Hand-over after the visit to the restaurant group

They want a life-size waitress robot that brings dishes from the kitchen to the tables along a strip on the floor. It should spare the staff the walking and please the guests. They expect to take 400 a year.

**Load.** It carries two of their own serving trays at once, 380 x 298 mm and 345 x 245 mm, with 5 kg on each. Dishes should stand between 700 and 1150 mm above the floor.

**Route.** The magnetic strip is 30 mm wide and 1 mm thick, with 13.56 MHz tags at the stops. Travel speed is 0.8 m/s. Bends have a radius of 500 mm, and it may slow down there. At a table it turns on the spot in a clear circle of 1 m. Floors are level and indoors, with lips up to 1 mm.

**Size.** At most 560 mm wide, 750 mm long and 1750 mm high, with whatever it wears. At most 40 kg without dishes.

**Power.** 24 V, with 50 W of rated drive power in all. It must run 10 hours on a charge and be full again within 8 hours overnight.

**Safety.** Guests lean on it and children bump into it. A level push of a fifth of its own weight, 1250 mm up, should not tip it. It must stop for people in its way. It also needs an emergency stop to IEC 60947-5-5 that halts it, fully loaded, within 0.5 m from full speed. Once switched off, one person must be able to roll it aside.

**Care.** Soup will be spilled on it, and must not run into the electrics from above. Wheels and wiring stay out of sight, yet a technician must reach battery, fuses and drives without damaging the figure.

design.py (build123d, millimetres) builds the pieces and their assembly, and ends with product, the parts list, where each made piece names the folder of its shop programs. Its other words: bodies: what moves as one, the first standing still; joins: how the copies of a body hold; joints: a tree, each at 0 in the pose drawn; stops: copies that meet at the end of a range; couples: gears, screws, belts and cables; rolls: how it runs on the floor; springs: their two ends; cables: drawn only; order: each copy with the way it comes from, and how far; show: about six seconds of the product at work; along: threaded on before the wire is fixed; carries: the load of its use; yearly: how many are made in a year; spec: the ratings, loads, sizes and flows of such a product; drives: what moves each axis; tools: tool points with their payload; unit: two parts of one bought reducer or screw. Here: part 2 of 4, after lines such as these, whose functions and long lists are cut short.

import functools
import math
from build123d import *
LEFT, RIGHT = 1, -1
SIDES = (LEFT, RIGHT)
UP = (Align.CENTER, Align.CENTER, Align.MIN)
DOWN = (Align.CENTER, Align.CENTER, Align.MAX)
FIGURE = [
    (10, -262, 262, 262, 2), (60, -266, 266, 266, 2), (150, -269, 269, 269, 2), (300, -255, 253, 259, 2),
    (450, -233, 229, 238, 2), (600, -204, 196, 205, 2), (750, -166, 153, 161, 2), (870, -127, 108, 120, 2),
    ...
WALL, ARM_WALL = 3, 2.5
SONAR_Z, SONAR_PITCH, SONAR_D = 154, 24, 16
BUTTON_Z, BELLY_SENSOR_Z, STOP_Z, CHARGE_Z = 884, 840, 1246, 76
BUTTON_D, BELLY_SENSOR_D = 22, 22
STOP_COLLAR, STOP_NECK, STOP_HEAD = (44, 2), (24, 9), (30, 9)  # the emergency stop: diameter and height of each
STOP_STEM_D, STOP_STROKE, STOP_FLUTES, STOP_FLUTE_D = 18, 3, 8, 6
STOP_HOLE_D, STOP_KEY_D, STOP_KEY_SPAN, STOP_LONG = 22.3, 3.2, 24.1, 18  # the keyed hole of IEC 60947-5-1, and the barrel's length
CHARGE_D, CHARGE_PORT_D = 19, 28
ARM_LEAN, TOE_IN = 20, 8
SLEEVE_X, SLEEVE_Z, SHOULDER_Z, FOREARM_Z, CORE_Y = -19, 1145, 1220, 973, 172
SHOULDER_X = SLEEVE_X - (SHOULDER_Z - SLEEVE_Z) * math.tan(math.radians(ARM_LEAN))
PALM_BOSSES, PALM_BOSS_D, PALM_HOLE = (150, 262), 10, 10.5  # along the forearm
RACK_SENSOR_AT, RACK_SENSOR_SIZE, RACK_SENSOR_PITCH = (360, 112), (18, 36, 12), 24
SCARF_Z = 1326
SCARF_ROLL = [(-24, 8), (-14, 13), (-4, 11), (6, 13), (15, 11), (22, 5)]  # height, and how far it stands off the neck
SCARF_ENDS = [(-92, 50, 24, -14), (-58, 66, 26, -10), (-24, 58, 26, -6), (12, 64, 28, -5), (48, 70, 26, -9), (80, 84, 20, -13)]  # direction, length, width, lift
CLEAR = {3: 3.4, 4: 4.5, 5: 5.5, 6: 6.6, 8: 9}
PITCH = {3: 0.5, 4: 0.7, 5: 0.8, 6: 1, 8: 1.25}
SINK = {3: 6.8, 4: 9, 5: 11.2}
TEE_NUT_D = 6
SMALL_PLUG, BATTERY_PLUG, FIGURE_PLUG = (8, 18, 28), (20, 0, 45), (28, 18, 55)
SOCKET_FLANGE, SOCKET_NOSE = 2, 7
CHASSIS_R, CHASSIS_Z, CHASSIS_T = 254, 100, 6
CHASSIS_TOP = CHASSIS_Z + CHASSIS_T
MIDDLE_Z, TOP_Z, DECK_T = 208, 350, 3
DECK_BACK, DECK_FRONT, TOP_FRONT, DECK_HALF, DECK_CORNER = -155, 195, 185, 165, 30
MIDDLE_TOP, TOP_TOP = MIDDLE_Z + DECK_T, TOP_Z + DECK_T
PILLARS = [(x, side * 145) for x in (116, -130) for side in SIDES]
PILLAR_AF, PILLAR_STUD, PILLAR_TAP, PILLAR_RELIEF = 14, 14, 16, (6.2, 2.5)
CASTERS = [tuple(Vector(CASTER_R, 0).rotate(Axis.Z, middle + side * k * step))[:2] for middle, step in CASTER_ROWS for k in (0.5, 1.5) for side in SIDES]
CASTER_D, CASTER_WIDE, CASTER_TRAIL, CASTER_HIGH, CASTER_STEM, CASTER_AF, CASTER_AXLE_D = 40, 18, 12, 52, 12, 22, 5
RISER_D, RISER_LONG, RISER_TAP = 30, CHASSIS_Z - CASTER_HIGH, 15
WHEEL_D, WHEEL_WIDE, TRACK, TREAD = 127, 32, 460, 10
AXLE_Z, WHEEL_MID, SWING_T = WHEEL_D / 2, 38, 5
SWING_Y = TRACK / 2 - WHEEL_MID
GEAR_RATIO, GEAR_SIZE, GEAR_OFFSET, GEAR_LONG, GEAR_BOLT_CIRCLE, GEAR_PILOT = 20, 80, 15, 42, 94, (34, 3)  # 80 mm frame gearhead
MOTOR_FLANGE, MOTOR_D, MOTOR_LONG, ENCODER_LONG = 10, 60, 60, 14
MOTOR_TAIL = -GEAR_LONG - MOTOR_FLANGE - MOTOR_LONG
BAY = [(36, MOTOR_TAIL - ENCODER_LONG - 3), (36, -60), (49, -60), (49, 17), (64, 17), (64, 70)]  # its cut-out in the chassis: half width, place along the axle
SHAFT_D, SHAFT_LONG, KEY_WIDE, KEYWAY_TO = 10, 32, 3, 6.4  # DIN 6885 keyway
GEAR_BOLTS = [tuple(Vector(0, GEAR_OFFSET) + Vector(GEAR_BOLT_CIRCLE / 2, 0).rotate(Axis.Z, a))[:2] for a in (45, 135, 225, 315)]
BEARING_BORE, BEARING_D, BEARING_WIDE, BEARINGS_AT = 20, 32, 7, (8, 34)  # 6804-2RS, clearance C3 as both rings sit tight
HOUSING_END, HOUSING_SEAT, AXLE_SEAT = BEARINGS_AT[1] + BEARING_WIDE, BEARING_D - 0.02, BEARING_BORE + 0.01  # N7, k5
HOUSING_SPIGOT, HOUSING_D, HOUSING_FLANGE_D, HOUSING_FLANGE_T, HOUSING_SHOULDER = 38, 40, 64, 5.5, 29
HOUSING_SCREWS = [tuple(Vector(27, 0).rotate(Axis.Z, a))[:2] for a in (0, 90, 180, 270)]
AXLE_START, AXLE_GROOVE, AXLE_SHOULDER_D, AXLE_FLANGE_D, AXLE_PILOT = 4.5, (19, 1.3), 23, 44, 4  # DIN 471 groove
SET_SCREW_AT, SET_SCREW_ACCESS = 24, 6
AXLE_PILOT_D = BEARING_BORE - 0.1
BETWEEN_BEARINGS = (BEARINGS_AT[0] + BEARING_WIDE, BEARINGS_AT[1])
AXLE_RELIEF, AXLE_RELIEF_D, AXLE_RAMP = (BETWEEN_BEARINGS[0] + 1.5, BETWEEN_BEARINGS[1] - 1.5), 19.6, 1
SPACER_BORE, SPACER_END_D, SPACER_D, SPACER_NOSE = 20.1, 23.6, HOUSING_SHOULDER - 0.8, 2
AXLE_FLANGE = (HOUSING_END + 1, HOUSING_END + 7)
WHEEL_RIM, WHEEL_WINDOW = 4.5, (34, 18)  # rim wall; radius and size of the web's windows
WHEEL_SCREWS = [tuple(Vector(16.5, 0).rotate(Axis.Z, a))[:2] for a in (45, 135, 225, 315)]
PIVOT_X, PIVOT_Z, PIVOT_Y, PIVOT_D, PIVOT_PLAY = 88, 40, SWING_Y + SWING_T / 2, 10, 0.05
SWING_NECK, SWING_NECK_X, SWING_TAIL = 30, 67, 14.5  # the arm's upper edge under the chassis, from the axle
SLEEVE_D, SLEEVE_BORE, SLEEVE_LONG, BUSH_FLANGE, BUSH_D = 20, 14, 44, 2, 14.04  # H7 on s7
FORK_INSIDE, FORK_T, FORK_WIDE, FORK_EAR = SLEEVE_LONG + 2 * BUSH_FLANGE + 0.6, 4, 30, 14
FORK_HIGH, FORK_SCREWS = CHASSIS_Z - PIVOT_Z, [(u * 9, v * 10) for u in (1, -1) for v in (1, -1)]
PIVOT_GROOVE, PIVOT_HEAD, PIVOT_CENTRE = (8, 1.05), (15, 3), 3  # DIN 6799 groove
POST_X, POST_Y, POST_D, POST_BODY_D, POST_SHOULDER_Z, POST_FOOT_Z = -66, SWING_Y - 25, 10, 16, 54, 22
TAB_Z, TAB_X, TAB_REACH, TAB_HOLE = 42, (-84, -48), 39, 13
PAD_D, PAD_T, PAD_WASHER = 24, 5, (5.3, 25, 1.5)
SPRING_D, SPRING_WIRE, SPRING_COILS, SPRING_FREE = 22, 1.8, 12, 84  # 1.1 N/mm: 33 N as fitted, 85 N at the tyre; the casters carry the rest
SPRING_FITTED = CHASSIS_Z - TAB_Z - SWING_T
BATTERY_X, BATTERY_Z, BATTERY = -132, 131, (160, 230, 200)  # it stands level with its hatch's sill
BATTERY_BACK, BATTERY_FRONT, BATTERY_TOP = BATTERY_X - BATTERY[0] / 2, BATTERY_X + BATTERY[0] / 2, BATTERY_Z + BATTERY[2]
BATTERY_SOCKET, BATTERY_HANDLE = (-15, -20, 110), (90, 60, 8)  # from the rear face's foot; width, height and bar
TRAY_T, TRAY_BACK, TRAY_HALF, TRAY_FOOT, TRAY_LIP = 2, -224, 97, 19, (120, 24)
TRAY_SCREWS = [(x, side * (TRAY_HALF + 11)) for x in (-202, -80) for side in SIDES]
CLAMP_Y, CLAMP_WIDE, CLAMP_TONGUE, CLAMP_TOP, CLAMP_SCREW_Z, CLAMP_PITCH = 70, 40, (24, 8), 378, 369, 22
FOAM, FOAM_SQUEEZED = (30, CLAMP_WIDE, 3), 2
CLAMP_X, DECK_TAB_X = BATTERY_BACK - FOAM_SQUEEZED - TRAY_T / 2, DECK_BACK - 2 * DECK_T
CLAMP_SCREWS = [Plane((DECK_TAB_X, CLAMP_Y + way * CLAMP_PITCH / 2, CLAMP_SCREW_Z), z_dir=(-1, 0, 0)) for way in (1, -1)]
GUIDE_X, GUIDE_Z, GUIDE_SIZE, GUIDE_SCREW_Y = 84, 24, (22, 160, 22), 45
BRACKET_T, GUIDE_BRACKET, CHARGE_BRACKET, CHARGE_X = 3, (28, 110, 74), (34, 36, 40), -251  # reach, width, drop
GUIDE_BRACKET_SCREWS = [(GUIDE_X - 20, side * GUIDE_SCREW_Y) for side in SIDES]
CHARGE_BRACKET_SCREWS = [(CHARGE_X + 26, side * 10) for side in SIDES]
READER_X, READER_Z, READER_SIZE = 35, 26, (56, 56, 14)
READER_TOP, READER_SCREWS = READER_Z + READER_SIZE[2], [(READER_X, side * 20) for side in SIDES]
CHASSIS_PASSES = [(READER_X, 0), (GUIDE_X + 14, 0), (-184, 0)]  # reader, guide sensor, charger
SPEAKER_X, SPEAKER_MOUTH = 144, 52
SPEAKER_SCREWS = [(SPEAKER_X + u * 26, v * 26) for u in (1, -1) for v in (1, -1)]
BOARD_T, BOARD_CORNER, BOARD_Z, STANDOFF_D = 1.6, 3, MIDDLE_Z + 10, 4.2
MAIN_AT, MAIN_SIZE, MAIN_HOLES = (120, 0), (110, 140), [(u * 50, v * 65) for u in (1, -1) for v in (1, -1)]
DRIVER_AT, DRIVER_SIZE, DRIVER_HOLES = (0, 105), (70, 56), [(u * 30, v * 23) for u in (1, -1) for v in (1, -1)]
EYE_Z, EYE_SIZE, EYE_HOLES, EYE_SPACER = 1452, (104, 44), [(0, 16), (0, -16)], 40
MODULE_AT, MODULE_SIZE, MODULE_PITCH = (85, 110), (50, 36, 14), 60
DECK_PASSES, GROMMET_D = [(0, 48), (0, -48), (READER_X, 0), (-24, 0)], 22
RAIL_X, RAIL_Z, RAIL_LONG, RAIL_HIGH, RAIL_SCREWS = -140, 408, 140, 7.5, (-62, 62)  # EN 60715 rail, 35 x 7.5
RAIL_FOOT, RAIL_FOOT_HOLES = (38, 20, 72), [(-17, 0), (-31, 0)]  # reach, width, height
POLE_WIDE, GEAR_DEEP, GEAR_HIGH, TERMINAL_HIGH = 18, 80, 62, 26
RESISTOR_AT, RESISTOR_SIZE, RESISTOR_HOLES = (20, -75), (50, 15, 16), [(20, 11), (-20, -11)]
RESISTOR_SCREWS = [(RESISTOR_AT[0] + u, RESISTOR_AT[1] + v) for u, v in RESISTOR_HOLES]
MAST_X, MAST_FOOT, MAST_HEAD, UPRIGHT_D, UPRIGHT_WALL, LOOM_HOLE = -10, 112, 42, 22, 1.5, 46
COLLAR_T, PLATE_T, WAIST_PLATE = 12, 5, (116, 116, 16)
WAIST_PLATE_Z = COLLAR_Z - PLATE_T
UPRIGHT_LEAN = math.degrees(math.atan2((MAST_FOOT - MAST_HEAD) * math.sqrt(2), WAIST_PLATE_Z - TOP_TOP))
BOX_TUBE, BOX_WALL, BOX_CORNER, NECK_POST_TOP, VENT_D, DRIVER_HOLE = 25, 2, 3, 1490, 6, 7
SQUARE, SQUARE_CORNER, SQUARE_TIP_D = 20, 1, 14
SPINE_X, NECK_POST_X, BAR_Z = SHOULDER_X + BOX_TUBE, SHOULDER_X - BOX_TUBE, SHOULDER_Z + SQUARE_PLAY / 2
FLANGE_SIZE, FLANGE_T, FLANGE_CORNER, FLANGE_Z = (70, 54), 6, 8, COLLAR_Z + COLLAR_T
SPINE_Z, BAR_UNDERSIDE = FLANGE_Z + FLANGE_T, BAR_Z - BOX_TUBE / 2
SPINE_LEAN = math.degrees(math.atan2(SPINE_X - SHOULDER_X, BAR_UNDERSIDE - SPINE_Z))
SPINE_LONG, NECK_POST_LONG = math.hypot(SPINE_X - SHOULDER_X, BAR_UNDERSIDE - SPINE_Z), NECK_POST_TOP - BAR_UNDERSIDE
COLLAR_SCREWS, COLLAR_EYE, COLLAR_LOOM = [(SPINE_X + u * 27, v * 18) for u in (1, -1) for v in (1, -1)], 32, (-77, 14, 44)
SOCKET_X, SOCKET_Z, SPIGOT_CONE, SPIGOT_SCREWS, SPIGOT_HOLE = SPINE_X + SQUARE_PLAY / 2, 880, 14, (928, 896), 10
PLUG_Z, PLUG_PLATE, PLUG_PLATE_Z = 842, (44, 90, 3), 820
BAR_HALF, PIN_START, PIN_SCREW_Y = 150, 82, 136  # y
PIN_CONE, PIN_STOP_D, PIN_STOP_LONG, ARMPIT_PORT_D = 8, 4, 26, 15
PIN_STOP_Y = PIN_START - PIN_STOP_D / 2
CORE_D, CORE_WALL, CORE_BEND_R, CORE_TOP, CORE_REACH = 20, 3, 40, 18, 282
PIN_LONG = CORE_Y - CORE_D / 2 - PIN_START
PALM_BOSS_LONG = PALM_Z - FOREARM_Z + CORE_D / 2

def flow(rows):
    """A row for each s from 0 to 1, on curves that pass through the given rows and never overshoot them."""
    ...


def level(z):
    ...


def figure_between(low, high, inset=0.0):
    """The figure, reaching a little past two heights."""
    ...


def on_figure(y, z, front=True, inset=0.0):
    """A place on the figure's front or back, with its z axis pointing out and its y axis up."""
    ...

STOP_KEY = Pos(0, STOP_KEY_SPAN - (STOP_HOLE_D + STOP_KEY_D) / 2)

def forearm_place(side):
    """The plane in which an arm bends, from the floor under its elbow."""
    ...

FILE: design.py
def make_neckerchief():
    """A roll round the neck, knotted at the front right, with its ends spread over the collar."""
    knot = on_figure(-26, SCARF_Z - 16, inset=-14)
    with BuildPart() as part:
        for rise, stand in SCARF_ROLL:
            z, back, front, half = flow(FIGURE)(level(SCARF_Z + rise))[:4]
            with BuildSketch(Plane.XY.offset(z)):
                with Locations(((back + front) / 2, 0)):
                    Ellipse((front - back) / 2 + stand, half + stand)
        loft()
        add(figure_between(SCARF_Z - 24, SCARF_Z + 24), mode=Mode.SUBTRACT)
        with Locations(knot):
            Sphere(12)
        for turn, length, width, lift in SCARF_ENDS:
            with BuildSketch(Plane(knot * Rot(0, 0, turn) * Rot(-lift, 0, 0))) as end:
                Polygon((-4, 0), (-width / 2, -0.6 * length), (0, -length), (width / 2, -0.6 * length), (4, 0), align=None)
                fillet(end.vertices(), 2)
            extrude(amount=2.5, both=True)
    return part.part


# ================================================================ Base
def tapped(face, d, depth):
    """A blind tapped hole under a face: the thread, the drill's further way and its point."""
    core, drilled_to = (d - PITCH[d]) / 2, depth + 4 * PITCH[d]
    with BuildPart() as hole:
        with BuildSketch(Plane.XZ):
            Polygon((0, 0), (d / 2, 0), (d / 2, -depth), (core, -depth), (core, -drilled_to), (0, -drilled_to - 0.6 * core), align=None)
        revolve(axis=Axis.Z)
    return face.location * hole.part


def turned(*profile):
    """A solid of revolution about z, from its radii and heights."""
    with BuildPart() as part:
        with BuildSketch(Plane.XZ):
            Polygon(*profile, align=None)
        revolve(axis=Axis.Z)
    return part.part


def plate(outline, thickness, threads=()):
    """A cut plate with its tapped holes, each list as (size, places)."""
    with BuildPart() as part:
        with BuildSketch():
            add(outline)
            for d, places in threads:
                with Locations(*places):
                    Circle(d / 2, mode=Mode.SUBTRACT)
        extrude(amount=thickness)
    return part.part


def bent(corners, thickness, radius):
    """The section of bent sheet, from the corners of its middle line."""
    with BuildSketch() as section:
        with BuildLine():
            FilletPolyline(*corners, radius=radius + thickness / 2)
        trace(line_width=thickness)
    return section.sketch.clean()


FORK_FIXINGS = [(PIVOT_X + u, side * PIVOT_Y + v) for side in SIDES for u, v in FORK_SCREWS]
POSTS = [(POST_X, side * POST_Y) for side in SIDES]
CHASSIS_THREADS = [(4, TRAY_SCREWS + GUIDE_BRACKET_SCREWS + CHARGE_BRACKET_SCREWS + SPEAKER_SCREWS)]


def chassis_outline():
    with BuildSketch() as bay:  # room for encoder, motor, gearhead and wheel, open at the rim
        steps = [(x, SWING_Y + out) for x, out in BAY]
        Polygon(*steps, *[(-x, y) for x, y in steps[::-1]], align=None)
        fillet(bay.vertices(), 4)
    with BuildSketch() as outline:
        Circle(CHASSIS_R)
        add([bay.sketch, bay.sketch.rotate(Axis.Z, 180)], mode=Mode.SUBTRACT)
        fillet(outline.vertices().filter_by(lambda v: abs(v.Y) > TRACK / 2), 4)
        with Locations((-105, 0)):
            RectangleRounded(70, 140, 20, mode=Mode.SUBTRACT)
        for d, places in ((CLEAR[8], PILLARS + CASTERS), (CLEAR[5], POSTS), (CLEAR[4], READER_SCREWS), (GROMMET_D, CHASSIS_PASSES), (SPEAKER_MOUTH, [(SPEAKER_X, 0)])):
            with Locations(*places):
                Circle(d / 2, mode=Mode.SUBTRACT)
    return outline.sketch


def make_chassis_plate():
    """Countersunk screws centre each pivot fork, and so set its wheel straight."""
    with BuildPart() as part:
        add(plate(chassis_outline(), CHASSIS_T, CHASSIS_THREADS))
        with Locations(*upright_at(FORK_FIXINGS, CHASSIS_T)):
            CounterSinkHole(CLEAR[4] / 2, SINK[4] / 2, CHASSIS_T, 90)
    return part.part


def driver_place(side):
    return Pos(DRIVER_AT[0], side * DRIVER_AT[1], BOARD_Z) * Rot(0, 0, 0 if side == LEFT else 180)


MAIN_PLACE = Pos(*MAIN_AT, BOARD_Z)
EYE_PLACE = Plane.YZ.offset(NECK_POST_X + BOX_TUBE / 2 + EYE_SPACER).location * Pos(0, EYE_Z)
STANDOFFS = [tuple((place * Pos(*hole)).position)[:2]
             for place, holes in ((MAIN_PLACE, MAIN_HOLES), (driver_place(LEFT), DRIVER_HOLES), (driver_place(RIGHT), DRIVER_HOLES)) for hole in holes]
MODULE_SCREWS = [(MODULE_AT[0] + way * MODULE_PITCH / 2, side * MODULE_AT[1]) for side in SIDES for way in (1, -1)]
MIDDLE_THREADS = [(3, MODULE_SCREWS)]
RAIL_FIXINGS = [(RAIL_X - x, y) for y in RAIL_SCREWS for x, _ in RAIL_FOOT_HOLES]


def middle_deck_outline():
    with BuildSketch() as outline:
        with Locations(((DECK_BACK + DECK_FRONT) / 2, 0)):
            RectangleRounded(DECK_FRONT - DECK_BACK, 2 * DECK_HALF, DECK_CORNER)
        with Locations((BATTERY_X, 0)):  # guides the battery
            RectangleRounded(BATTERY[0] + 8, BATTERY[1] + 4, 6, mode=Mode.SUBTRACT)
        for d, places in ((CLEAR[8], PILLARS), (STANDOFF_D, STANDOFFS), (GROMMET_D, DECK_PASSES)):
            with Locations(*places):
                Circle(d / 2, mode=Mode.SUBTRACT)
    return outline.sketch


def make_middle_deck():
    return plate(middle_deck_outline(), DECK_T, MIDDLE_THREADS)


UPRIGHT_TURNS = (45, 135, 225, 315)
TOP_THREADS = [(3, RESISTOR_SCREWS), (4, RAIL_FIXINGS)]


def top_deck_outline():
    """It roofs the boards."""
    with BuildSketch() as outline:
        with Locations(((DECK_BACK + TOP_FRONT) / 2, 0)):
            RectangleRounded(TOP_FRONT - DECK_BACK, 2 * DECK_HALF, DECK_CORNER)
        with Locations((MAST_X, 0)):
            Circle(LOOM_HOLE / 2, mode=Mode.SUBTRACT)
            with PolarLocations(MAST_FOOT * math.sqrt(2), 4, UPRIGHT_TURNS[0]):  # vents for the uprights
                Circle(4, mode=Mode.SUBTRACT)
        with Locations(*PILLARS):
            Circle(CLEAR[8] / 2, mode=Mode.SUBTRACT)
    return outline.sketch


def make_top_deck():
    """A tab stands up from its rear edge for the battery clamp."""
    tab = DECK_TAB_X + DECK_T / 2
    with BuildPart() as part:
        add(plate(top_deck_outline(), DECK_T, TOP_THREADS))
        with BuildSketch(Plane.XZ.offset(-CLAMP_Y)):
            add(bent([(DECK_BACK + 1, DECK_T / 2), (tab, DECK_T / 2), (tab, CLAMP_TOP - TOP_Z)], DECK_T, DECK_T))
        extrude(amount=CLAMP_WIDE / 2, both=True)
        with Locations(*[Pos(0, 0, -TOP_Z) * face.location for face in CLAMP_SCREWS]):
            Hole(2, DECK_T)
    return part.part


def make_pillar(length, stud):
    """Hexagon bar, tapped at the top; below it has a stud or a second tapped hole."""
    with BuildPart() as part:
        with BuildSketch():
            RegularPolygon(PILLAR_AF / 2, 6, major_radius=False)
        extrude(amount=length)
        add(tapped(Plane.XY.offset(length), 8, PILLAR_TAP), mode=Mode.SUBTRACT)
        if stud:
            neck, relief = PILLAR_RELIEF[0] / 2, -PILLAR_RELIEF[1]
            add(turned((0, 0), (neck, 0), (neck, relief), (4, relief), (4, 1 - PILLAR_STUD), (3, -PILLAR_STUD), (0, -PILLAR_STUD)))
        else:
            add(tapped(Plane.XY.rotated((180, 0, 0)), 8, PILLAR_TAP), mode=Mode.SUBTRACT)
    return part.part


def make_lower_pillar():
    return make_pillar(MIDDLE_Z - CHASSIS_TOP, stud=False)


def make_upper_pillar():
    return make_pillar(TOP_Z - MIDDLE_TOP, stud=True)


def make_caster_riser():
    """Screwed under the chassis; a caster's stem is screwed into its foot."""
    with BuildPart() as part:
        Cylinder(RISER_D / 2, RISER_LONG, align=UP)
        chamfer(part.edges().filter_by(GeomType.CIRCLE), 0.5)
        add([tapped(face, 8, RISER_TAP) for face in (Plane.XY.offset(RISER_LONG), Plane.XY.rotated((180, 0, 0)))], mode=Mode.SUBTRACT)
    return part.part


TRAY_HIGH, TRAY_FRONT, TRAY_SLOT = BATTERY_Z - CHASSIS_TOP, BATTERY_FRONT - TRAY_T, (TRAY_T + 1, CLAMP_TONGUE[0] + 2)


def make_battery_tray():
    """A hat that lifts the battery to the sill, with a lip that stops it in front and a slot for the clamp's tongue."""
    foot, floor, wall, lip = TRAY_T / 2, TRAY_HIGH - TRAY_T / 2, TRAY_HALF - TRAY_T / 2, BATTERY_FRONT + TRAY_T / 2
    half = [(TRAY_HALF + TRAY_FOOT, foot), (wall, foot), (wall, floor)]
    with BuildPart() as part:
        with BuildSketch(Plane.YZ.offset(TRAY_BACK)):
            add(bent([*half, *[(-y, z) for y, z in half[::-1]]], TRAY_T, TRAY_T))
        extrude(amount=TRAY_FRONT - TRAY_BACK)
        with BuildSketch(Plane.XZ):
            add(bent([(TRAY_FRONT - 1, floor), (lip, floor), (lip, TRAY_HIGH + TRAY_LIP[1])], TRAY_T, TRAY_T))
        extrude(amount=TRAY_LIP[0] / 2, both=True)
        with Locations((CLAMP_X, CLAMP_Y, floor)):
            Box(*TRAY_SLOT, TRAY_T, mode=Mode.SUBTRACT)
        with Locations(*upright_at(TRAY_SCREWS, TRAY_T)):
            Hole(CLEAR[4] / 2, TRAY_T)
    return part.part


CLAMP_CORNERS = [(CLAMP_X, BATTERY_Z + 1), (CLAMP_X, BATTERY_TOP + FOAM_SQUEEZED + TRAY_T / 2),
                 (DECK_TAB_X - TRAY_T / 2, BATTERY_TOP + FOAM_SQUEEZED + TRAY_T / 2), (DECK_TAB_X - TRAY_T / 2, CLAMP_TOP)]


def make_battery_clamp():
    """Hooked in the tray and screwed to the top deck, it presses the battery forward and down through two foam strips."""
    with BuildPart() as part:
        with BuildSketch(Plane.XZ):
            add(bent(CLAMP_CORNERS, TRAY_T, TRAY_T))
        extrude(amount=CLAMP_WIDE / 2, both=True)
        with Locations((CLAMP_X, 0, CLAMP_CORNERS[0][1])):
            Box(TRAY_T, *CLAMP_TONGUE, align=DOWN)
        with Locations(*[Pos(0, -CLAMP_Y) * face.offset(TRAY_T).location for face in CLAMP_SCREWS]):
            Hole(CLEAR[4] / 2, TRAY_T)
    return part.part


def angle(size, screws):
    """A bracket that hangs under the chassis; the origin is its outer corner, and its flange points to -x."""
    (reach, width, drop), half = size, BRACKET_T / 2
    with BuildPart() as part:
        with BuildSketch(Plane.XZ):
            add(bent([(-reach, -half), (-half, -half), (-half, -drop)], BRACKET_T, BRACKET_T))
        extrude(amount=width / 2, both=True)
        with Locations(*screws):
            Hole(CLEAR[4] / 2, BRACKET_T)
    return part.part


GUIDE_SCREW_Z, GUIDE_SLOT = GUIDE_Z + GUIDE_SIZE[2] / 2, 9
GUIDE_SLOT_Z = GUIDE_SCREW_Z - CHASSIS_Z
GUIDE_FLANGE_HOLES = [(x - GUIDE_X, y) for x, y in GUIDE_BRACKET_SCREWS]
CHARGE_FLANGE_HOLES = [(CHARGE_X - x, y) for x, y in CHARGE_BRACKET_SCREWS]


def make_guide_bracket():
    """Aluminium, so as not to disturb the sensor; its slots set the sensor's height."""
    with BuildPart() as part:
        add(angle(GUIDE_BRACKET, GUIDE_FLANGE_HOLES))
        with BuildSketch(Plane.YZ):
            with Locations(*[(side * GUIDE_SCREW_Y, GUIDE_SLOT_Z) for side in SIDES]):
                SlotOverall(GUIDE_SLOT, CLEAR[4], 90)
        extrude(amount=-BRACKET_T, mode=Mode.SUBTRACT)
    return part.part


def make_charge_bracket():
    """Holds the charging socket behind its port in the skirt, so that the figure lifts off past it."""
    with BuildPart() as part:
        add(angle(CHARGE_BRACKET, CHARGE_FLANGE_HOLES))
        with Locations(Plane((0, 0, CHARGE_Z - CHASSIS_Z), z_dir=(1, 0, 0))):
            Hole(CHARGE_D / 2 + 0.1, BRACKET_T)
    return part.part


def make_rail_foot():
    """It stands on its flange, upside down to the other brackets."""
    with BuildPart() as part:
        add(angle(RAIL_FOOT, RAIL_FOOT_HOLES))
        with Locations(Plane((0, 0, TOP_TOP - RAIL_Z), z_dir=(1, 0, 0))):
            Hole(CLEAR[4] / 2, BRACKET_T)
    return part.part


# ================================================================ Drive units
def on_axle(side, out=0.0):
    """z points outward along a wheel's axle, and y up."""
    return Plane((0, side * (SWING_Y + out), AXLE_Z), x_dir=(-side, 0, 0), z_dir=(0, side, 0)).location


def on_pivot(side, out=0.0):
    return Plane((PIVOT_X, side * (PIVOT_Y + out), PIVOT_Z), x_dir=(-side, 0, 0), z_dir=(0, side, 0)).location


TAB_BEND = TAB_Z - AXLE_Z + 2 * SWING_T
SWING_THREADS = [(4, HOUSING_SCREWS), (5, GEAR_BOLTS)]


def swing_arm_outline():
    """The right arm's upright plate, seen from outside, down to where its spring tab bends. Only its middle rises through the chassis."""
    half, top, pivot, nose = GEAR_SIZE / 2 + 2, GEAR_OFFSET + GEAR_SIZE / 2 + 2, PIVOT_Z - AXLE_Z, 15
    bottom, neck, heel = pivot - nose, SWING_NECK, TAB_BEND + 6
    with BuildSketch() as outline:
        Polygon((-half, bottom), (PIVOT_X + nose, bottom), (PIVOT_X + nose, pivot + nose), (SWING_NECK_X, neck), (half, neck), (half, top), (-half, top),
                (-half, neck), (TAB_X[0], SWING_TAIL), (TAB_X[0], TAB_BEND), (TAB_X[1], TAB_BEND), (TAB_X[1], heel), (-half, heel), align=None)
        corners = lambda test: outline.vertices().filter_by(test)
        fillet(corners(lambda v: v.X > PIVOT_X), nose - 2)
        fillet(corners(lambda v: abs(v.Y - heel) < 1e-6), 2.9)
        fillet(corners(lambda v: v.Y > SWING_TAIL - 1 or (v.X < 0 and v.Y < bottom + 1)), 5)
        for place, d in (((0, 0), HOUSING_SPIGOT), ((PIVOT_X, pivot), SLEEVE_D)):
            with Locations(place):
                Circle(d / 2 + 0.2, mode=Mode.SUBTRACT)
    return outline.sketch


def make_swing_arm(side):
    seat = TAB_Z - AXLE_Z + SWING_T / 2
    with BuildPart() as part:
        add(plate(swing_arm_outline(), SWING_T, SWING_THREADS))
        with BuildSketch(Plane.YZ.offset(TAB_X[0])):
            add(bent([(TAB_BEND + 1, SWING_T / 2), (seat, SWING_T / 2), (seat, -TAB_REACH)], SWING_T, SWING_T))
        extrude(amount=TAB_X[1] - TAB_X[0])
        with Locations(Plane((POST_X, seat, POST_Y - SWING_Y), z_dir=(0, 1, 0))):
            Cylinder(TAB_HOLE / 2, SWING_T, mode=Mode.SUBTRACT)
        if side == LEFT:
            mirror(about=Plane.YZ, mode=Mode.REPLACE)
    return part.part


def make_pivot_sleeve():
    bore, out, end = SLEEVE_BORE / 2, SLEEVE_D / 2, SLEEVE_LONG / 2
    return turned((bore, 0.5 - end), (bore + 0.5, -end), (out - 0.5, -end), (out, 0.5 - end),
                  (out, end - 0.5), (out - 0.5, end), (bore + 0.5, end), (bore, end - 0.5))


def make_pivot_fork():
    """Bent from flat bar; z = 0 is the face that lies on the chassis."""
    ear, tip = (FORK_INSIDE + FORK_T) / 2, FORK_HIGH + FORK_EAR
    with BuildPart() as part:
        with BuildSketch(Plane.YZ):
            add(bent([(-ear, tip), (-ear, FORK_T / 2), (ear, FORK_T / 2), (ear, tip)], FORK_T, FORK_T))
        extrude(amount=FORK_WIDE / 2, both=True)
        with Locations(Plane((0, ear + FORK_T / 2, FORK_HIGH), z_dir=(0, 1, 0))):
            Hole(PIVOT_D / 2)
        with Locations(*[(u, v, FORK_T) for u, v in FORK_SCREWS]):
            Hole(2, FORK_T)
    return part.part


PIVOT_GRIP = FORK_INSIDE + 2 * FORK_T + 0.6
PIVOT_PIN_LONG = PIVOT_GRIP + PIVOT_GROOVE[1] + 3


def make_pivot_pin():
    """z = 0 is the underside of its head."""
    r, head, groove = (PIVOT_D - PIVOT_PLAY) / 2, PIVOT_HEAD[0] / 2, PIVOT_GRIP + PIVOT_GROOVE[1]
    return turned((0, PIVOT_HEAD[1]), (head - 0.5, PIVOT_HEAD[1]), (head, PIVOT_HEAD[1] - 0.5), (head, 0), (r, 0), (r, -PIVOT_GRIP), (PIVOT_GROOVE[0] / 2, -PIVOT_GRIP),
                  (PIVOT_GROOVE[0] / 2, -groove), (r, -groove), (r, 1 - PIVOT_PIN_LONG), (r - 1, -PIVOT_PIN_LONG),
                  (PIVOT_CENTRE / 2, -PIVOT_PIN_LONG), (0, PIVOT_CENTRE / 2 / math.tan(math.radians(30)) - PIVOT_PIN_LONG))


POST_LONG, POST_TAP = CHASSIS_Z - POST_FOOT_Z, 12


def make_spring_post():
    """Hangs under the chassis and guides the spring; its shoulder ends the swing arm's way up, and a pad on its foot the way down."""
    step, r, body = POST_SHOULDER_Z - POST_FOOT_Z, POST_D / 2, POST_BODY_D / 2
    with BuildPart() as part:
        add(turned((0, 0), (r - 0.5, 0), (r, 0.5), (r, step), (body, step), (body, POST_LONG - 1), (body - 1, POST_LONG), (0, POST_LONG)))
        add([tapped(face, 5, POST_TAP) for face in (Plane.XY.offset(POST_LONG), Plane.XY.rotated((180, 0, 0)))], mode=Mode.SUBTRACT)
    return part.part


def make_spring():
    with BuildPart() as part:
        Cylinder(SPRING_D / 2, SPRING_FITTED, align=UP)
        Hole(SPRING_D / 2 - SPRING_WIRE)
    return part.part


def stop_pad_outline():
    with BuildSketch() as outline:
        Circle(PAD_D / 2)
        Circle(POST_D / 2 + 0.2, mode=Mode.SUBTRACT)
    return outline.sketch


def make_stop_pad():
    return plate(stop_pad_outline(), PAD_T)


SET_SCREW = Plane((0, 0, SET_SCREW_AT), z_dir=(-1, 0, 0)).location
PILOT_SEAT = (GEAR_PILOT[0] + 0.05, GEAR_PILOT[1] + 0.5)  # centres the gearhead on the bearings

def make_bearing_housing():
    bore, step, flange = HOUSING_SEAT / 2, HOUSING_SHOULDER / 2, SWING_T + HOUSING_FLANGE_T
    pilot, deep = PILOT_SEAT[0] / 2, PILOT_SEAT[1]
    spigot, rim, body, inner = HOUSING_SPIGOT / 2, HOUSING_FLANGE_D / 2, HOUSING_D / 2, BEARINGS_AT[0] + BEARING_WIDE
    with BuildPart() as part:
        add(turned((bore, deep + 0.5), (bore + 0.5, deep), (pilot, deep), (pilot, 1), (pilot + 0.5, 0.5),
                   (spigot - 0.5, 0.5), (spigot, 1), (spigot, SWING_T), (rim, SWING_T), (rim, flange - 0.5), (rim - 0.5, flange),
                   (body, flange), (body, HOUSING_END - 0.5), (body - 0.5, HOUSING_END), (bore + 0.5, HOUSING_END), (bore, HOUSING_END - 0.5),
                   (bore, BEARINGS_AT[1]), (step, BEARINGS_AT[1]), (step, inner), (bore, inner)))
        with Locations(*HOUSING_SCREWS):
            Hole(CLEAR[4] / 2)
        with Locations(SET_SCREW):
            Cylinder(SET_SCREW_ACCESS / 2, HOUSING_D, align=UP, mode=Mode.SUBTRACT)
    return part.part


AXLE_END, CLIP_AT = AXLE_FLANGE[1] + AXLE_PILOT, BEARINGS_AT[0] - 0.1


def make_axle():
    """Hollow: the gearhead's keyed shaft slides in and gives torque only; a set screw keeps it from fretting."""
    r, bore, groove = AXLE_SEAT / 2, SHAFT_D / 2, CLIP_AT - AXLE_GROOVE[1]
    (low, high), waist = AXLE_RELIEF, AXLE_RELIEF_D / 2
    step, rim, pilot = AXLE_SHOULDER_D / 2, AXLE_FLANGE_D / 2, AXLE_PILOT_D / 2
    with BuildPart() as part:
        add(turned((bore, AXLE_START + 0.5), (bore + 0.5, AXLE_START), (r - 0.5, AXLE_START), (r, AXLE_START + 0.5), (r, groove), (AXLE_GROOVE[0] / 2, groove),
                   (AXLE_GROOVE[0] / 2, CLIP_AT), (r, CLIP_AT), (r, low), (waist, low + AXLE_RAMP), (waist, high - AXLE_RAMP), (r, high),
                   (r, HOUSING_END), (step, HOUSING_END), (step, AXLE_FLANGE[0]), (rim, AXLE_FLANGE[0]),
                   (rim, AXLE_FLANGE[1] - 0.5), (rim - 0.5, AXLE_FLANGE[1]), (pilot, AXLE_FLANGE[1]), (pilot, AXLE_END - 0.5), (pilot - 0.5, AXLE_END), (bore, AXLE_END)))
        with BuildSketch():
            Rectangle(KEYWAY_TO, KEY_WIDE, align=(Align.MIN, Align.CENTER))
            with Locations(*WHEEL_SCREWS):
                Circle(2.5)
        extrude(amount=AXLE_END, mode=Mode.SUBTRACT)
        with Locations(SET_SCREW):
            Cylinder(2, BEARING_BORE, align=UP, mode=Mode.SUBTRACT)
    return part.part


def make_bearing_spacer():
    """As long as the housing's shoulder, which centres it for the axle. The axle is pressed in against a tube under the inboard
    inner ring, so the force goes from ring to ring through this spacer, and none of it through the balls."""
    (low, high), bore, end, rim = BETWEEN_BEARINGS, SPACER_BORE / 2, SPACER_END_D / 2, SPACER_D / 2
    with BuildPart() as part:
        add(turned((bore, low + 0.3), (bore + 0.3, low), (end, low), (end, low + SPACER_NOSE), (rim, low + SPACER_NOSE),
                   (rim, high - SPACER_NOSE), (end, high - SPACER_NOSE), (end, high), (bore + 0.3, high), (bore, high - 0.3)))
        with Locations(SET_SCREW):  # a pin through the housing's hole clocks it under the press; then the set screw stands in it
            Cylinder(SET_SCREW_ACCESS / 2, SPACER_D, align=UP, mode=Mode.SUBTRACT)
    return part.part


HUB_R, HUB_IN, HUB_OUT = WHEEL_D / 2 - TREAD, WHEEL_MID - WHEEL_WIDE / 2, WHEEL_MID + WHEEL_WIDE / 2


def make_wheel_hub():
    bore, inside, web = BEARING_BORE / 2, HUB_R - WHEEL_RIM, AXLE_FLANGE[1]
    with BuildPart() as part:
        add(turned((bore, HUB_OUT), (bore, web + 0.5), (bore + 0.5, web), (inside, web), (inside, HUB_IN), (HUB_R - 1, HUB_IN), (HUB_R, HUB_IN + 1),
                   (HUB_R, HUB_OUT - 1), (HUB_R - 1, HUB_OUT)))
        with Locations(*WHEEL_SCREWS):
            Hole(CLEAR[5] / 2)
        with PolarLocations(WHEEL_WINDOW[0], 4):
            Hole(WHEEL_WINDOW[1] / 2)
    return part.part


# ================================================================ Mast and arm cores
UPRIGHT_LONG = (WAIST_PLATE_Z - TOP_TOP) / math.cos(math.radians(UPRIGHT_LEAN))


def mitred(section, length, lean):
    """A tube along z, with both ends mitred alike."""
    cut = Plane.XY.rotated((0, lean, 0))
    with BuildPart() as part:
        with BuildSketch(Plane.XY.offset(-10)):
            add(section)
        extrude(amount=length + 20)
        split(bisect_by=cut, keep=Keep.TOP)
        split(bisect_by=Plane((0, 0, length), z_dir=cut.z_dir), keep=Keep.BOTTOM)
    return part.part


def make_upright():
    with BuildSketch() as section:
        Circle(UPRIGHT_D / 2)
        Circle(UPRIGHT_D / 2 - UPRIGHT_WALL, mode=Mode.SUBTRACT)
    return mitred(section.sketch, UPRIGHT_LONG, UPRIGHT_LEAN)


FLANGE_THREADS = [(5, COLLAR_SCREWS)]


def waist_plate_outline():
    with BuildSketch() as outline:
        with Locations((MAST_X, 0)):
            RectangleRounded(*WAIST_PLATE)
        with Locations((SOCKET_X, 0)):
            RectangleRounded(BOX_TUBE - 2 * BOX_WALL + 0.6, BOX_TUBE - 2 * BOX_WALL + 0.6, SQUARE_CORNER, mode=Mode.SUBTRACT)
    return outline.sketch


def make_waist_plate():
    return plate(waist_plate_outline(), PLATE_T)


SOCKET_LONG, SPIGOT_LONG = WAIST_PLATE_Z - SOCKET_Z, FLANGE_Z - SOCKET_Z + SPIGOT_CONE
SOCKET_HOLES = [Plane((-BOX_TUBE / 2, 0, z - SOCKET_Z), z_dir=(-1, 0, 0)) for z in SPIGOT_SCREWS]
SPIGOT_HOLES = [Plane((-SQUARE / 2, 0, z - SOCKET_Z + SPIGOT_CONE), z_dir=(-1, 0, 0)) for z in SPIGOT_SCREWS]


def make_waist_socket():
    """Hangs under the waist plate; its screws face the waist hatch."""
    with BuildPart() as part:
        extrude(box_section(), SOCKET_LONG)
        with Locations(*SOCKET_HOLES):
            Hole(SPIGOT_HOLE / 2, 2 * BOX_WALL)
    return part.part


def pointed_bar(length, cone, d, holes):
    """Square bar with a turned lead-in at z = 0, and tapped cross holes."""
    with BuildPart() as part:
        with BuildSketch():
            RectangleRounded(SQUARE, SQUARE, SQUARE_CORNER)
        extrude(amount=length)
        add(turned((0, 0), (SQUARE_TIP_D / 2, 0), (SQUARE_TIP_D, cone), (SQUARE_TIP_D, length), (0, length)), mode=Mode.INTERSECT)
        with Locations(*holes):
            Hole(d / 2, SQUARE)
    return part.part


def make_waist_spigot():
    """Welded under the spine's flange; it leads the figure onto the mast and takes the rack's moment."""
    return pointed_bar(SPIGOT_LONG, SPIGOT_CONE, 8, SPIGOT_HOLES)


def plug_plate_outline():
    with BuildSketch() as outline:
        RectangleRounded(*PLUG_PLATE[:2], 6, align=(Align.CENTER, Align.MIN))
        with Locations((0, PLUG_Z - PLUG_PLATE_Z)):
            Circle(FIGURE_PLUG[0] / 2 + 0.2, mode=Mode.SUBTRACT)
    return outline.sketch


def make_plug_plate():
    return plate(plug_plate_outline(), PLUG_PLATE[2])


def spine_flange_outline():
    with BuildSketch() as outline:
        with Locations((SPINE_X, 0)):
            RectangleRounded(*FLANGE_SIZE, FLANGE_CORNER)
    return outline.sketch


def make_spine_flange():
    return plate(spine_flange_outline(), FLANGE_T, FLANGE_THREADS)


def box_section():
    with BuildSketch() as section:
        RectangleRounded(BOX_TUBE, BOX_TUBE, BOX_CORNER)
        RectangleRounded(BOX_TUBE - 2 * BOX_WALL, BOX_TUBE - 2 * BOX_WALL, BOX_CORNER - BOX_WALL, mode=Mode.SUBTRACT)
    return section.sketch


def make_spine():
    """Leans back to stand under the shoulder bar, wall under wall, so that the rack's moment bends neither's face."""
    return mitred(box_section(), SPINE_LONG, SPINE_LEAN)


BAR_HOLES = [(Plane((0, -BOX_TUBE / 2, BAR_HALF + y), z_dir=(0, -1, 0)), d) for y, d in ((0, VENT_D), *[(side * PIN_SCREW_Y, CLEAR[8]) for side in SIDES])]
BAR_STOPS = [Plane((BOX_TUBE / 2, 0, BAR_HALF + side * PIN_STOP_Y), z_dir=(1, 0, 0)) for side in SIDES]


def make_shoulder_bar():
    """Takes an arm's pin in each end, as far as a spring pin across it; the hole in the middle vents the spine."""
    with BuildPart() as part:
        extrude(box_section(), 2 * BAR_HALF)
        for face, d in BAR_HOLES:
            with Locations(face):
                Hole(d / 2, 2 * BOX_WALL)
        with Locations(*BAR_STOPS):
            Hole(PIN_STOP_D / 2, BOX_TUBE)
    return part.part


POST_FIXINGS = [EYE_Z + up for _, up in EYE_HOLES]
POST_HOLES = [(Plane((wall * BOX_TUBE / 2, 0, z - BAR_UNDERSIDE), z_dir=(wall, 0, 0)), d) for z in POST_FIXINGS for wall, d in ((1, CLEAR[3]), (-1, DRIVER_HOLE))]


def make_neck_post():
    """Each screw holds on one wall, and goes in through a larger hole in the other."""
    with BuildPart() as part:
        extrude(box_section(), NECK_POST_LONG)
        for face, d in POST_HOLES:
            with Locations(face):
                Hole(d / 2, 2 * BOX_WALL)
    return part.part


PIN_HOLES = [Plane((0, SQUARE / 2, PIN_SCREW_Y - PIN_START), z_dir=(0, 1, 0))]


def make_shoulder_pin():
    """Welded to the side of an arm core; its flats take the rack's torque."""
    return pointed_bar(PIN_LONG, PIN_CONE, 8, PIN_HOLES)


def on_shoulder(side, y):
    return Plane((SHOULDER_X, side * y, SHOULDER_Z), x_dir=(1, 0, 0), z_dir=(0, side, 0)).location


def core_corners(side):
    """Top, elbow and tip of an arm core."""
    down = Vector(0, 0, -1).rotate(Axis.Y, -ARM_LEAN)
    return [Vector(SHOULDER_X, side * CORE_Y, SHOULDER_Z) - down * CORE_TOP,
            *[(forearm_place(side) * Pos(along, 0, FOREARM_Z)).position for along in (0, CORE_REACH)]]


def make_arm_core(side):
    with BuildPart() as part:
        with BuildLine() as middle:
            FilletPolyline(*core_corners(side), radius=CORE_BEND_R)
        with BuildSketch(Plane(middle.line @ 0, z_dir=middle.line % 0)):
            Circle(CORE_D / 2)
            Circle(CORE_D / 2 - CORE_WALL, mode=Mode.SUBTRACT)
        sweep()
        with Locations(*[forearm_place(side) * Pos(along, 0, FOREARM_Z) for along in PALM_BOSSES]):
            Cylinder(PALM_BOSS_D / 2 + 0.05, 2 * CORE_D, mode=Mode.SUBTRACT)
    return part.part


PALM_TAP = 12


def make_palm_boss():
    """Welded through the core; a palm plate is screwed down on z = 0."""
    r = PALM_BOSS_D / 2
    with BuildPart() as part:
        add(turned((0, 0), (r - 0.3, 0), (r, -0.3), (r, 0.5 - PALM_BOSS_LONG), (r - 0.5, -PALM_BOSS_LONG), (0, -PALM_BOSS_LONG)))
        add(tapped(Plane.XY, 5, PALM_TAP), mode=Mode.SUBTRACT)
    return part.part


# ================================================================ Boards
def bare_board(size, holes):
    with BuildPart() as part:
        with BuildSketch():
            RectangleRounded(*size, BOARD_CORNER)
            with Locations(*holes):
                Circle(1.6, mode=Mode.SUBTRACT)
        extrude(amount=BOARD_T)
    return part.part


def make_main_board():
    return bare_board(MAIN_SIZE, MAIN_HOLES)


def make_driver_board():
    return bare_board(DRIVER_SIZE, DRIVER_HOLES)


def make_eye_board():
    return bare_board(EYE_SIZE, EYE_HOLES)


# ================================================================ Bought parts
@functools.cache
def screw(kind, d, length):
    """cap: ISO 4762, button: ISO 7380, sunk: ISO 10642, pan: ISO 7045 and tapping screws, set: ISO 4026."""
    r, tip = d / 2, [(d / 2, 0.4 - length), (d / 2 - 0.4, -length), (0, -length)]
    if kind == "cap":
        rim, high = {4: 3.5, 5: 4.25, 6: 5, 8: 6.5}[d], d
        head = [(0, high), (rim - 0.4, high), (rim, high - 0.4), (rim, 0), (r, 0)]
    elif kind == "set":
        high = 0
        head = [(0, 0), (r, 0)]
    elif kind == "sunk":
        high = 0
        head = [(0, 0), (1.12 * d, 0), (r, -0.62 * d)]
    else:
        rim, high = 0.95 * d, (0.55 if kind == "button" else 0.8) * d
        head = [(0, high), (0.45 * rim, high), (0.85 * rim, 0.55 * high), (rim, 0.2 * high), (rim, 0), (r, 0)]
    with BuildPart() as part:
        add(turned(*head, *tip))
        with BuildSketch(Plane.XY.offset(high)):
            if kind == "pan":
                Rectangle(d, 0.7)
                Rectangle(0.7, d)
            else:
                RegularPolygon({"cap": 0.38, "set": 0.25}.get(kind, 0.3) * d, 6, major_radius=False)
        extrude(amount=-0.4 * d, mode=Mode.SUBTRACT)
    return part.part


def ring(bore, outside, low, high):
    return turned((bore / 2, low), (outside / 2, low), (outside / 2, high), (bore / 2, high))


def make_bearing_inner():
    return ring(BEARING_BORE, 23.8, 0, BEARING_WIDE)


def make_bearing_outer():
    rim, wide = BEARING_D / 2, BEARING_WIDE
    return turned((12, 0.3), (14, 0.3), (14, 0), (rim, 0), (rim, wide), (14, wide), (14, wide - 0.3), (12, wide - 0.3))


def make_bush():
    return turned((PIVOT_D / 2, BUSH_FLANGE), (9, BUSH_FLANGE), (9, 0), (BUSH_D / 2, 0), (BUSH_D / 2, -12), (PIVOT_D / 2, -12))


def make_clip(groove, outside, thick, gap):
    with BuildPart() as part:
        add(ring(groove, outside, 0, thick))
        Box(outside, gap, 3 * thick, align=(Align.MIN, Align.CENTER, Align.CENTER), mode=Mode.SUBTRACT)
    return part.part


def make_spring_pin():
    """ISO 8752, as it sits in its hole."""
    r, end = PIN_STOP_D / 2, PIN_STOP_LONG / 2
    return turned((r - 0.8, -end), (r - 0.3, -end), (r, 0.5 - end), (r, end - 0.5), (r - 0.3, end), (r - 0.8, end))


def make_tyre():
    with BuildPart() as part:
        add(ring(2 * HUB_R, WHEEL_D, HUB_IN, HUB_OUT))
        fillet(part.edges().filter_by(GeomType.CIRCLE).group_by(SortBy.RADIUS)[-1], 5)
    return part.part


def gear_frame(low, high):
    with BuildPart() as part:
        with BuildSketch(Plane.XY.offset(low)):
            with Locations((0, GEAR_OFFSET)):
                RectangleRounded(GEAR_SIZE, GEAR_SIZE, 7)
            with Locations(*GEAR_BOLTS):
                Circle(CLEAR[5] / 2, mode=Mode.SUBTRACT)
        extrude(amount=high - low)
    return part.part


def make_gearhead():
    with BuildPart() as part:
        add(gear_frame(-GEAR_LONG, 0))
        Cylinder(GEAR_PILOT[0] / 2, GEAR_PILOT[1], align=UP)
        add(turned((0, 4), (SHAFT_D / 2 + 0.05, 4), (SHAFT_D / 2 + 0.05, -11), (22, -11), (22, -22), (0, -22)), mode=Mode.SUBTRACT)
        with Locations((0, GEAR_OFFSET, -21)):
            Cylinder(4.5, GEAR_LONG, align=DOWN, mode=Mode.SUBTRACT)
    return part.part


def make_shaft_key():
    with BuildPart() as part:
        with BuildSketch(Plane.YZ.offset(SHAFT_D / 2 - 1.8)):
            with Locations((0, SHAFT_LONG - 13)):
                SlotOverall(20, KEY_WIDE, 90)
        extrude(amount=KEY_WIDE)
    return part.part


def make_gearhead_output():
    r = SHAFT_D / 2 - 0.01
    with BuildPart() as part:
        add(turned((0, SHAFT_LONG), (r - 0.5, SHAFT_LONG), (r, SHAFT_LONG - 0.5), (r, -11.2), (21, -11.2), (21, -21), (0, -21)))
        add(make_shaft_key(), mode=Mode.SUBTRACT)
    return part.part


def make_motor_stator():
    neck = -GEAR_LONG - MOTOR_FLANGE
    with BuildPart() as part:
        add(gear_frame(neck, -GEAR_LONG))
        with Locations((0, GEAR_OFFSET)):
            add(ring(8.1, MOTOR_D, MOTOR_TAIL, neck))
            add(turned((0, -GEAR_LONG), (4.05, -GEAR_LONG), (4.05, neck - 2), (20, neck - 2), (20, MOTOR_TAIL + 6), (0, MOTOR_TAIL + 6)), mode=Mode.SUBTRACT)
    return part.part


def make_motor_rotor():
    """Pinion, armature, commutator, and the encoder's magnet on its tail."""
    neck, tail = -GEAR_LONG - MOTOR_FLANGE - 2.2, MOTOR_TAIL
    return turned((0, -21.3), (4, -21.3), (4, neck), (19.5, neck), (19.5, tail + 18), (9, tail + 18), (9, tail + 6.2), (4, tail + 6.2),
                  (4, tail - 2), (10, tail - 2), (10, tail - 6), (0, tail - 6))


def make_encoder():
    end = MOTOR_TAIL - ENCODER_LONG
    return turned((17, MOTOR_TAIL), (19, MOTOR_TAIL), (19, end), (0, end), (0, MOTOR_TAIL - 7), (17, MOTOR_TAIL - 7))


def make_caster_plate():
    """The upper race with its spanner flats and M8 stem; z = 0 is the riser's foot."""
    with BuildPart() as part:
        with BuildSketch():
            RegularPolygon(CASTER_AF / 2, 6, major_radius=False)
        extrude(amount=-4)
        add(turned((0, CASTER_STEM), (3.2, CASTER_STEM), (4, CASTER_STEM - 0.8), (4, -4), (14, -4), (14, -6), (4, -6), (4, -9.2), (6.5, -9.2), (6.5, -10.5), (0, -10.5)))
    return part.part


CASTER_AXLE = (-CASTER_TRAIL, CASTER_D / 2 - CASTER_HIGH)


def make_caster_fork():
    inside = CASTER_WIDE / 2 + 0.2
    with BuildPart() as part:
        add(ring(8.1, 32, -9.1, -6.1))
        for face in (-inside - 2, inside):
            with BuildSketch(Plane.XZ.offset(face)) as leg:
                x, z = CASTER_AXLE
                Polygon((-11, -9), (11, -9), (x + 7, z - 6), (x - 7, z - 6), align=None)
                fillet(leg.vertices().group_by(Axis.Y)[0], 4)
            extrude(amount=2)
        with Locations((CASTER_AXLE[0], 0, CASTER_AXLE[1])):
            Cylinder(CASTER_AXLE_D / 2, 2 * inside + 7, rotation=(90, 0, 0))
    return part.part


def make_caster_wheel():
    with BuildPart() as part:
        add(ring(CASTER_AXLE_D + 0.1, CASTER_D, -CASTER_WIDE / 2, CASTER_WIDE / 2))
        fillet(part.edges().filter_by(GeomType.CIRCLE).group_by(SortBy.RADIUS)[-1], 6)
    return part.part


def case(size, corner=3):
    with BuildPart() as part:
        with BuildSketch():
            RectangleRounded(*size[:2], corner)
        extrude(amount=size[2])
    return part.part


def make_battery():
    """A closed pack with a handle to draw it by, a folded one to carry it by, and a shrouded socket; the origin is its rear face's foot."""
    (long, wide, high), (grip, grip_z, bar), (x, y, z) = BATTERY, BATTERY_HANDLE, BATTERY_SOCKET
    with BuildPart() as part:
        Box(long, wide, high, align=(Align.MIN, Align.CENTER, Align.MIN))
        fillet(part.edges(), 6)
        for place in (Plane.XY.offset(grip_z), Plane((long / 2 + 16, 0, high), z_dir=(0, 0, 1))):
            with BuildSketch(place):
                RectangleRounded(64, grip, 14)
                RectangleRounded(64 - 2 * bar, grip - 2 * bar, 6, mode=Mode.SUBTRACT)
                Rectangle(64, grip, align=(Align.MIN, Align.CENTER), mode=Mode.SUBTRACT)
            extrude(amount=bar)
        with Locations((x, y, z)):
            Box(-2 * x, 30, 30, align=DOWN)
            Cylinder(BATTERY_PLUG[0] / 2, SOCKET_NOSE, align=UP)
    return part.part


def make_guide_sensor():
    with BuildPart() as part:
        add(case(GUIDE_SIZE, 2))
        with Locations(*[Plane((-GUIDE_SIZE[0] / 2, side * GUIDE_SCREW_Y, GUIDE_SCREW_Z - GUIDE_Z), z_dir=(-1, 0, 0)) for side in SIDES]):
            Hole(2, 8)
    return part.part


READER_HANG = CHASSIS_Z - READER_TOP


def make_tag_reader():
    with BuildPart() as part:
        add(case(READER_SIZE, 5))
        with Locations(*[(0, y, READER_SIZE[2]) for x, y in READER_SCREWS]):
            Hole(2, 9)
    return part.part


def make_reader_spacer():
    """A stud below z = 0, and a tapped end on top."""
    with BuildPart() as part:
        with BuildSketch():
            RegularPolygon(4, 6, major_radius=False)
        extrude(amount=READER_HANG)
        Cylinder(2, 8, align=DOWN)
        with Locations((0, 0, READER_HANG)):
            Hole(2, 10)
    return part.part


def make_resistor():
    """In a finned aluminium case with two feet."""
    with BuildPart() as part:
        add(case(RESISTOR_SIZE, 1))
        with Locations((0, 0, RESISTOR_SIZE[2] / 2)):
            Cylinder(1.5, RESISTOR_SIZE[0] + 20, rotation=(0, 90, 0))
        with Locations(*RESISTOR_HOLES):
            Box(10, 8, 2, align=UP)
        with Locations(*RESISTOR_HOLES):
            Hole(CLEAR[3] / 2)
    return part.part


def make_socket(size):
    """A round panel socket; z = 0 is the panel, and the plug screws onto its nose."""
    (d, barrel, _), top = size, SOCKET_FLANGE + SOCKET_NOSE
    return turned((0, top), (d / 2, top), (d / 2, SOCKET_FLANGE), (0.6 * d + 1, SOCKET_FLANGE), (0.6 * d + 1, 0), (d / 2, 0), (d / 2, -barrel), (0, -barrel))


def make_plug(size):
    """Keyed, with a coupling nut; z = 0 is its mouth."""
    d, _, long = size
    nut, floor = 0.6 * d + 0.7, SOCKET_NOSE + 1
    return turned((d / 2, 0), (nut, 0), (nut, floor + 3), (nut - 1, floor + 3), (nut - 1, 0.7 * long), (0.35 * d, long), (0, long), (0, floor), (d / 2, floor))


def make_speaker():
    with BuildPart() as part:
        add(case((64, 64, 2), 6))
        add(turned((0, 2), (27, 2), (16, 16), (20, 16), (20, 28), (0, 28)))
        add(turned((0, 0), (25, 0), (9, 11), (0, 9)), mode=Mode.SUBTRACT)
        with Locations(*[(x - SPEAKER_X, y) for x, y in SPEAKER_SCREWS]):
            Hole(CLEAR[4] / 2)
    return part.part


def make_module():
    with BuildPart() as part:
        add(case(MODULE_SIZE))
        add(case((MODULE_PITCH + 10, 14, 2)))
        with GridLocations(MODULE_PITCH, 0, 2, 1):
            Hole(CLEAR[3] / 2)
    return part.part


def make_grommet(hole, panel):
    neck, lip, bore = hole / 2, hole / 2 + 2, hole / 2 - 3
    return turned((bore, -2), (neck, -2), (lip - 0.5, -0.5), (lip - 0.5, 0), (neck, 0), (neck, panel), (lip, panel), (lip, panel + 2), (bore, panel + 2))


def make_snap_bush(panel):
    """Nylon; a flange on one face of a plate and a barb behind the other."""
    neck, bore = GROMMET_D / 2, GROMMET_D / 2 - 1.5
    return turned((bore, -2.5), (neck - 0.4, -2.5), (neck + 0.4, -0.3), (neck + 0.4, 0), (neck, 0), (neck, panel), (neck + 2, panel),
                  (neck + 2, panel + 1.5), (bore, panel + 1.5))


def make_rail():
    with BuildPart() as part:
        with BuildSketch(Plane.XZ):
            half = [(13.5, 0), (13.5, RAIL_HIGH - 1), (17.5, RAIL_HIGH - 1), (17.5, RAIL_HIGH), (12.5, RAIL_HIGH), (12.5, 1)]
            Polygon(*half, *[(-x, z) for x, z in half[::-1]], align=None)
        extrude(amount=RAIL_LONG / 2, both=True)
        with Locations(*[(0, y) for y in RAIL_SCREWS]):
            Hole(CLEAR[4] / 2)
    return part.part


def make_rail_gear(poles, lever=True):
    """Modular switchgear, with its hooks under the rail's lips; z = 0 is the rail's back."""
    deep, top = GEAR_DEEP / 2, RAIL_HIGH + GEAR_HIGH
    with BuildPart() as part:
        with BuildSketch(Plane.XZ):
            half = [(17.5, RAIL_HIGH), (17.5, RAIL_HIGH - 1), (16.8, RAIL_HIGH - 1), (18, 3), (deep, 3), (deep, top - 20), (22.5, top - 20), (22.5, top)]
            Polygon(*half, *[(-x, z) for x, z in half[::-1]], align=None)
        extrude(amount=poles * POLE_WIDE / 2 - 0.2, both=True)
        if lever:
            with Locations((-8, 0, top)):
                Box(8, poles * POLE_WIDE - 6, 7, align=UP)
    return part.part


def make_sonar():
    """Sender and receiver, flush with the skirt at z = 0, on their board."""
    with BuildPart() as part:
        with Locations((0, 0, -13.6)):
            add(case((22, 46, 1.6), 1))
        with GridLocations(0, SONAR_PITCH, 1, 2):
            Cylinder(SONAR_D / 2, 12, align=DOWN)
    return part.part


def make_panel_body(d, bezel, length, face=0.0):
    """A threaded barrel for a panel hole, with a recess in its face if a diameter is given for one; z = 0 is the panel."""
    recess = [(0, -2), (face / 2, -2), (face / 2, 2)] if face else [(0, 2)]
    return turned(*recess, (bezel / 2 - 1.5, 2), (bezel / 2, 0.6), (bezel / 2, 0), (d / 2, 0), (d / 2, -length), (0, -length))


def make_stop_button():
    """The emergency stop's yellow body: a rib keys it against the twist, a nut holds it from inside, and its socket points inward."""
    r, stem, (collar, collar_t), (neck, high) = BUTTON_D / 2, STOP_STEM_D / 2, STOP_COLLAR, STOP_NECK
    with BuildPart() as part:
        add(turned((0, 0), (stem, 0), (stem, high), (neck / 2, high), (neck / 2, collar_t), (collar / 2 - 1, collar_t), (collar / 2, collar_t - 1),
                   (collar / 2, 0), (r, 0), (r, -STOP_LONG), (0, -STOP_LONG)))
        with Locations(STOP_KEY):
            Cylinder(STOP_KEY_D / 2 - 0.15, WALL, align=DOWN)
        with Locations((0, 0, -STOP_LONG)):
            Cylinder(SMALL_PLUG[0] / 2, SOCKET_NOSE, align=DOWN)
    return part.part


def make_stop_button_cap():
    """The red mushroom head, fluted for the fingers that twist it free."""
    (d, high), under = STOP_HEAD, STOP_NECK[1] + STOP_STROKE
    with BuildPart() as part:
        Cylinder(STOP_STEM_D / 2, under, align=UP)
        with Locations((0, 0, under)):
            Cylinder(d / 2, high, align=UP)
        fillet(part.edges().sort_by(Axis.Z)[-1], 5)
        with Locations((0, 0, under)), PolarLocations((d + STOP_FLUTE_D) / 2 - 1, STOP_FLUTES, 180 / STOP_FLUTES):
            Cylinder(STOP_FLUTE_D / 2, high, align=UP, mode=Mode.SUBTRACT)
    return part.part


def make_panel_nut(d):
    with BuildPart() as part:
        with BuildSketch():
            RegularPolygon(d / 2 + 1.5, 6, major_radius=False)
            Circle(d / 2, mode=Mode.SUBTRACT)
        extrude(amount=-3)
    return part.part


def make_lock_nut():
    """ISO 10511 M4"""
    with BuildPart() as part:
        with BuildSketch():
            RegularPolygon(3.5, 6, major_radius=False)
        extrude(amount=3.2)
        add(turned((0, 3.2), (3.3, 3.2), (2.8, 5), (0, 5)))
        Hole(2)
    return part.part


def make_spacer():
    """z = 0 is the face that carries the board."""
    with BuildPart() as part:
        with BuildSketch():
            RegularPolygon(2.75, 6, major_radius=False)
        extrude(amount=-EYE_SPACER)
        with Locations(Plane.XY, Plane.XY.offset(-EYE_SPACER).rotated((180, 0, 0))):
            Hole(1.5, 8)
    return part.part


def make_tee_nut():
    return turned((2, 3), (TEE_NUT_D / 2, 3), (TEE_NUT_D / 2, 0), (6, 0), (6, -1), (2, -1))


def make_rack_sensor():
    """It looks along x, has its socket toward -y, and is screwed on by either face; the origin is its middle."""
    long, wide, high = RACK_SENSOR_SIZE
    with BuildPart() as part:
        with Locations((0, 0, -high / 2)):
            add(case(RACK_SENSOR_SIZE, 2))
        with GridLocations(0, RACK_SENSOR_PITCH, 1, 2):
            Hole(1.5)
        with Locations(Plane((long / 2, 0, 0), x_dir=(0, 1, 0), z_dir=(1, 0, 0))):
            with GridLocations(10, 0, 2, 1):
                Hole(3.5, 1)
        with Locations(Plane.XZ.offset(wide / 2)):
            Cylinder(SMALL_PLUG[0] / 2, SOCKET_NOSE, align=UP)
    return part.part


def lead(d, finish, *corners, ends_on="frame", last=1):
    """A cable along straight runs with round corners; its last points may ride on another body."""
    corners, through = [Vector(c) for c in corners], []
    ways = [(b - a).normalized() for a, b in zip(corners, corners[1:])]
    runs = [(b - a).length for a, b in zip(corners, corners[1:])]
    room = [run if k in (0, len(runs) - 1) else run / 2 for k, run in enumerate(runs)]
    through.append((corners[0], ways[0]))
    for k, corner in enumerate(corners[1:-1]):
        back = min(max(5 * d * math.tan(math.radians(ways[k].get_angle(ways[k + 1]) / 2)), 2 * d), room[k] - 0.5, room[k + 1] - 0.5)
        through += [(corner - ways[k] * back, ways[k]), (corner + ways[k + 1] * back, ways[k + 1])]
    through.append((corners[-1], ways[-1]))
    return {"d": d, "finish": finish, "through": [[ends_on if k >= len(through) - last else "frame", list(p), list(way)] for k, (p, way) in enumerate(through)]}


def at(place, x=0.0, y=0.0, z=0.0):
    return (place * Pos(x, y, z)).position


def plug(place, socket, rise):
    """From a socket straight out of its board."""
    return at(place, *socket, BOARD_T), at(place, *socket, BOARD_T + rise)
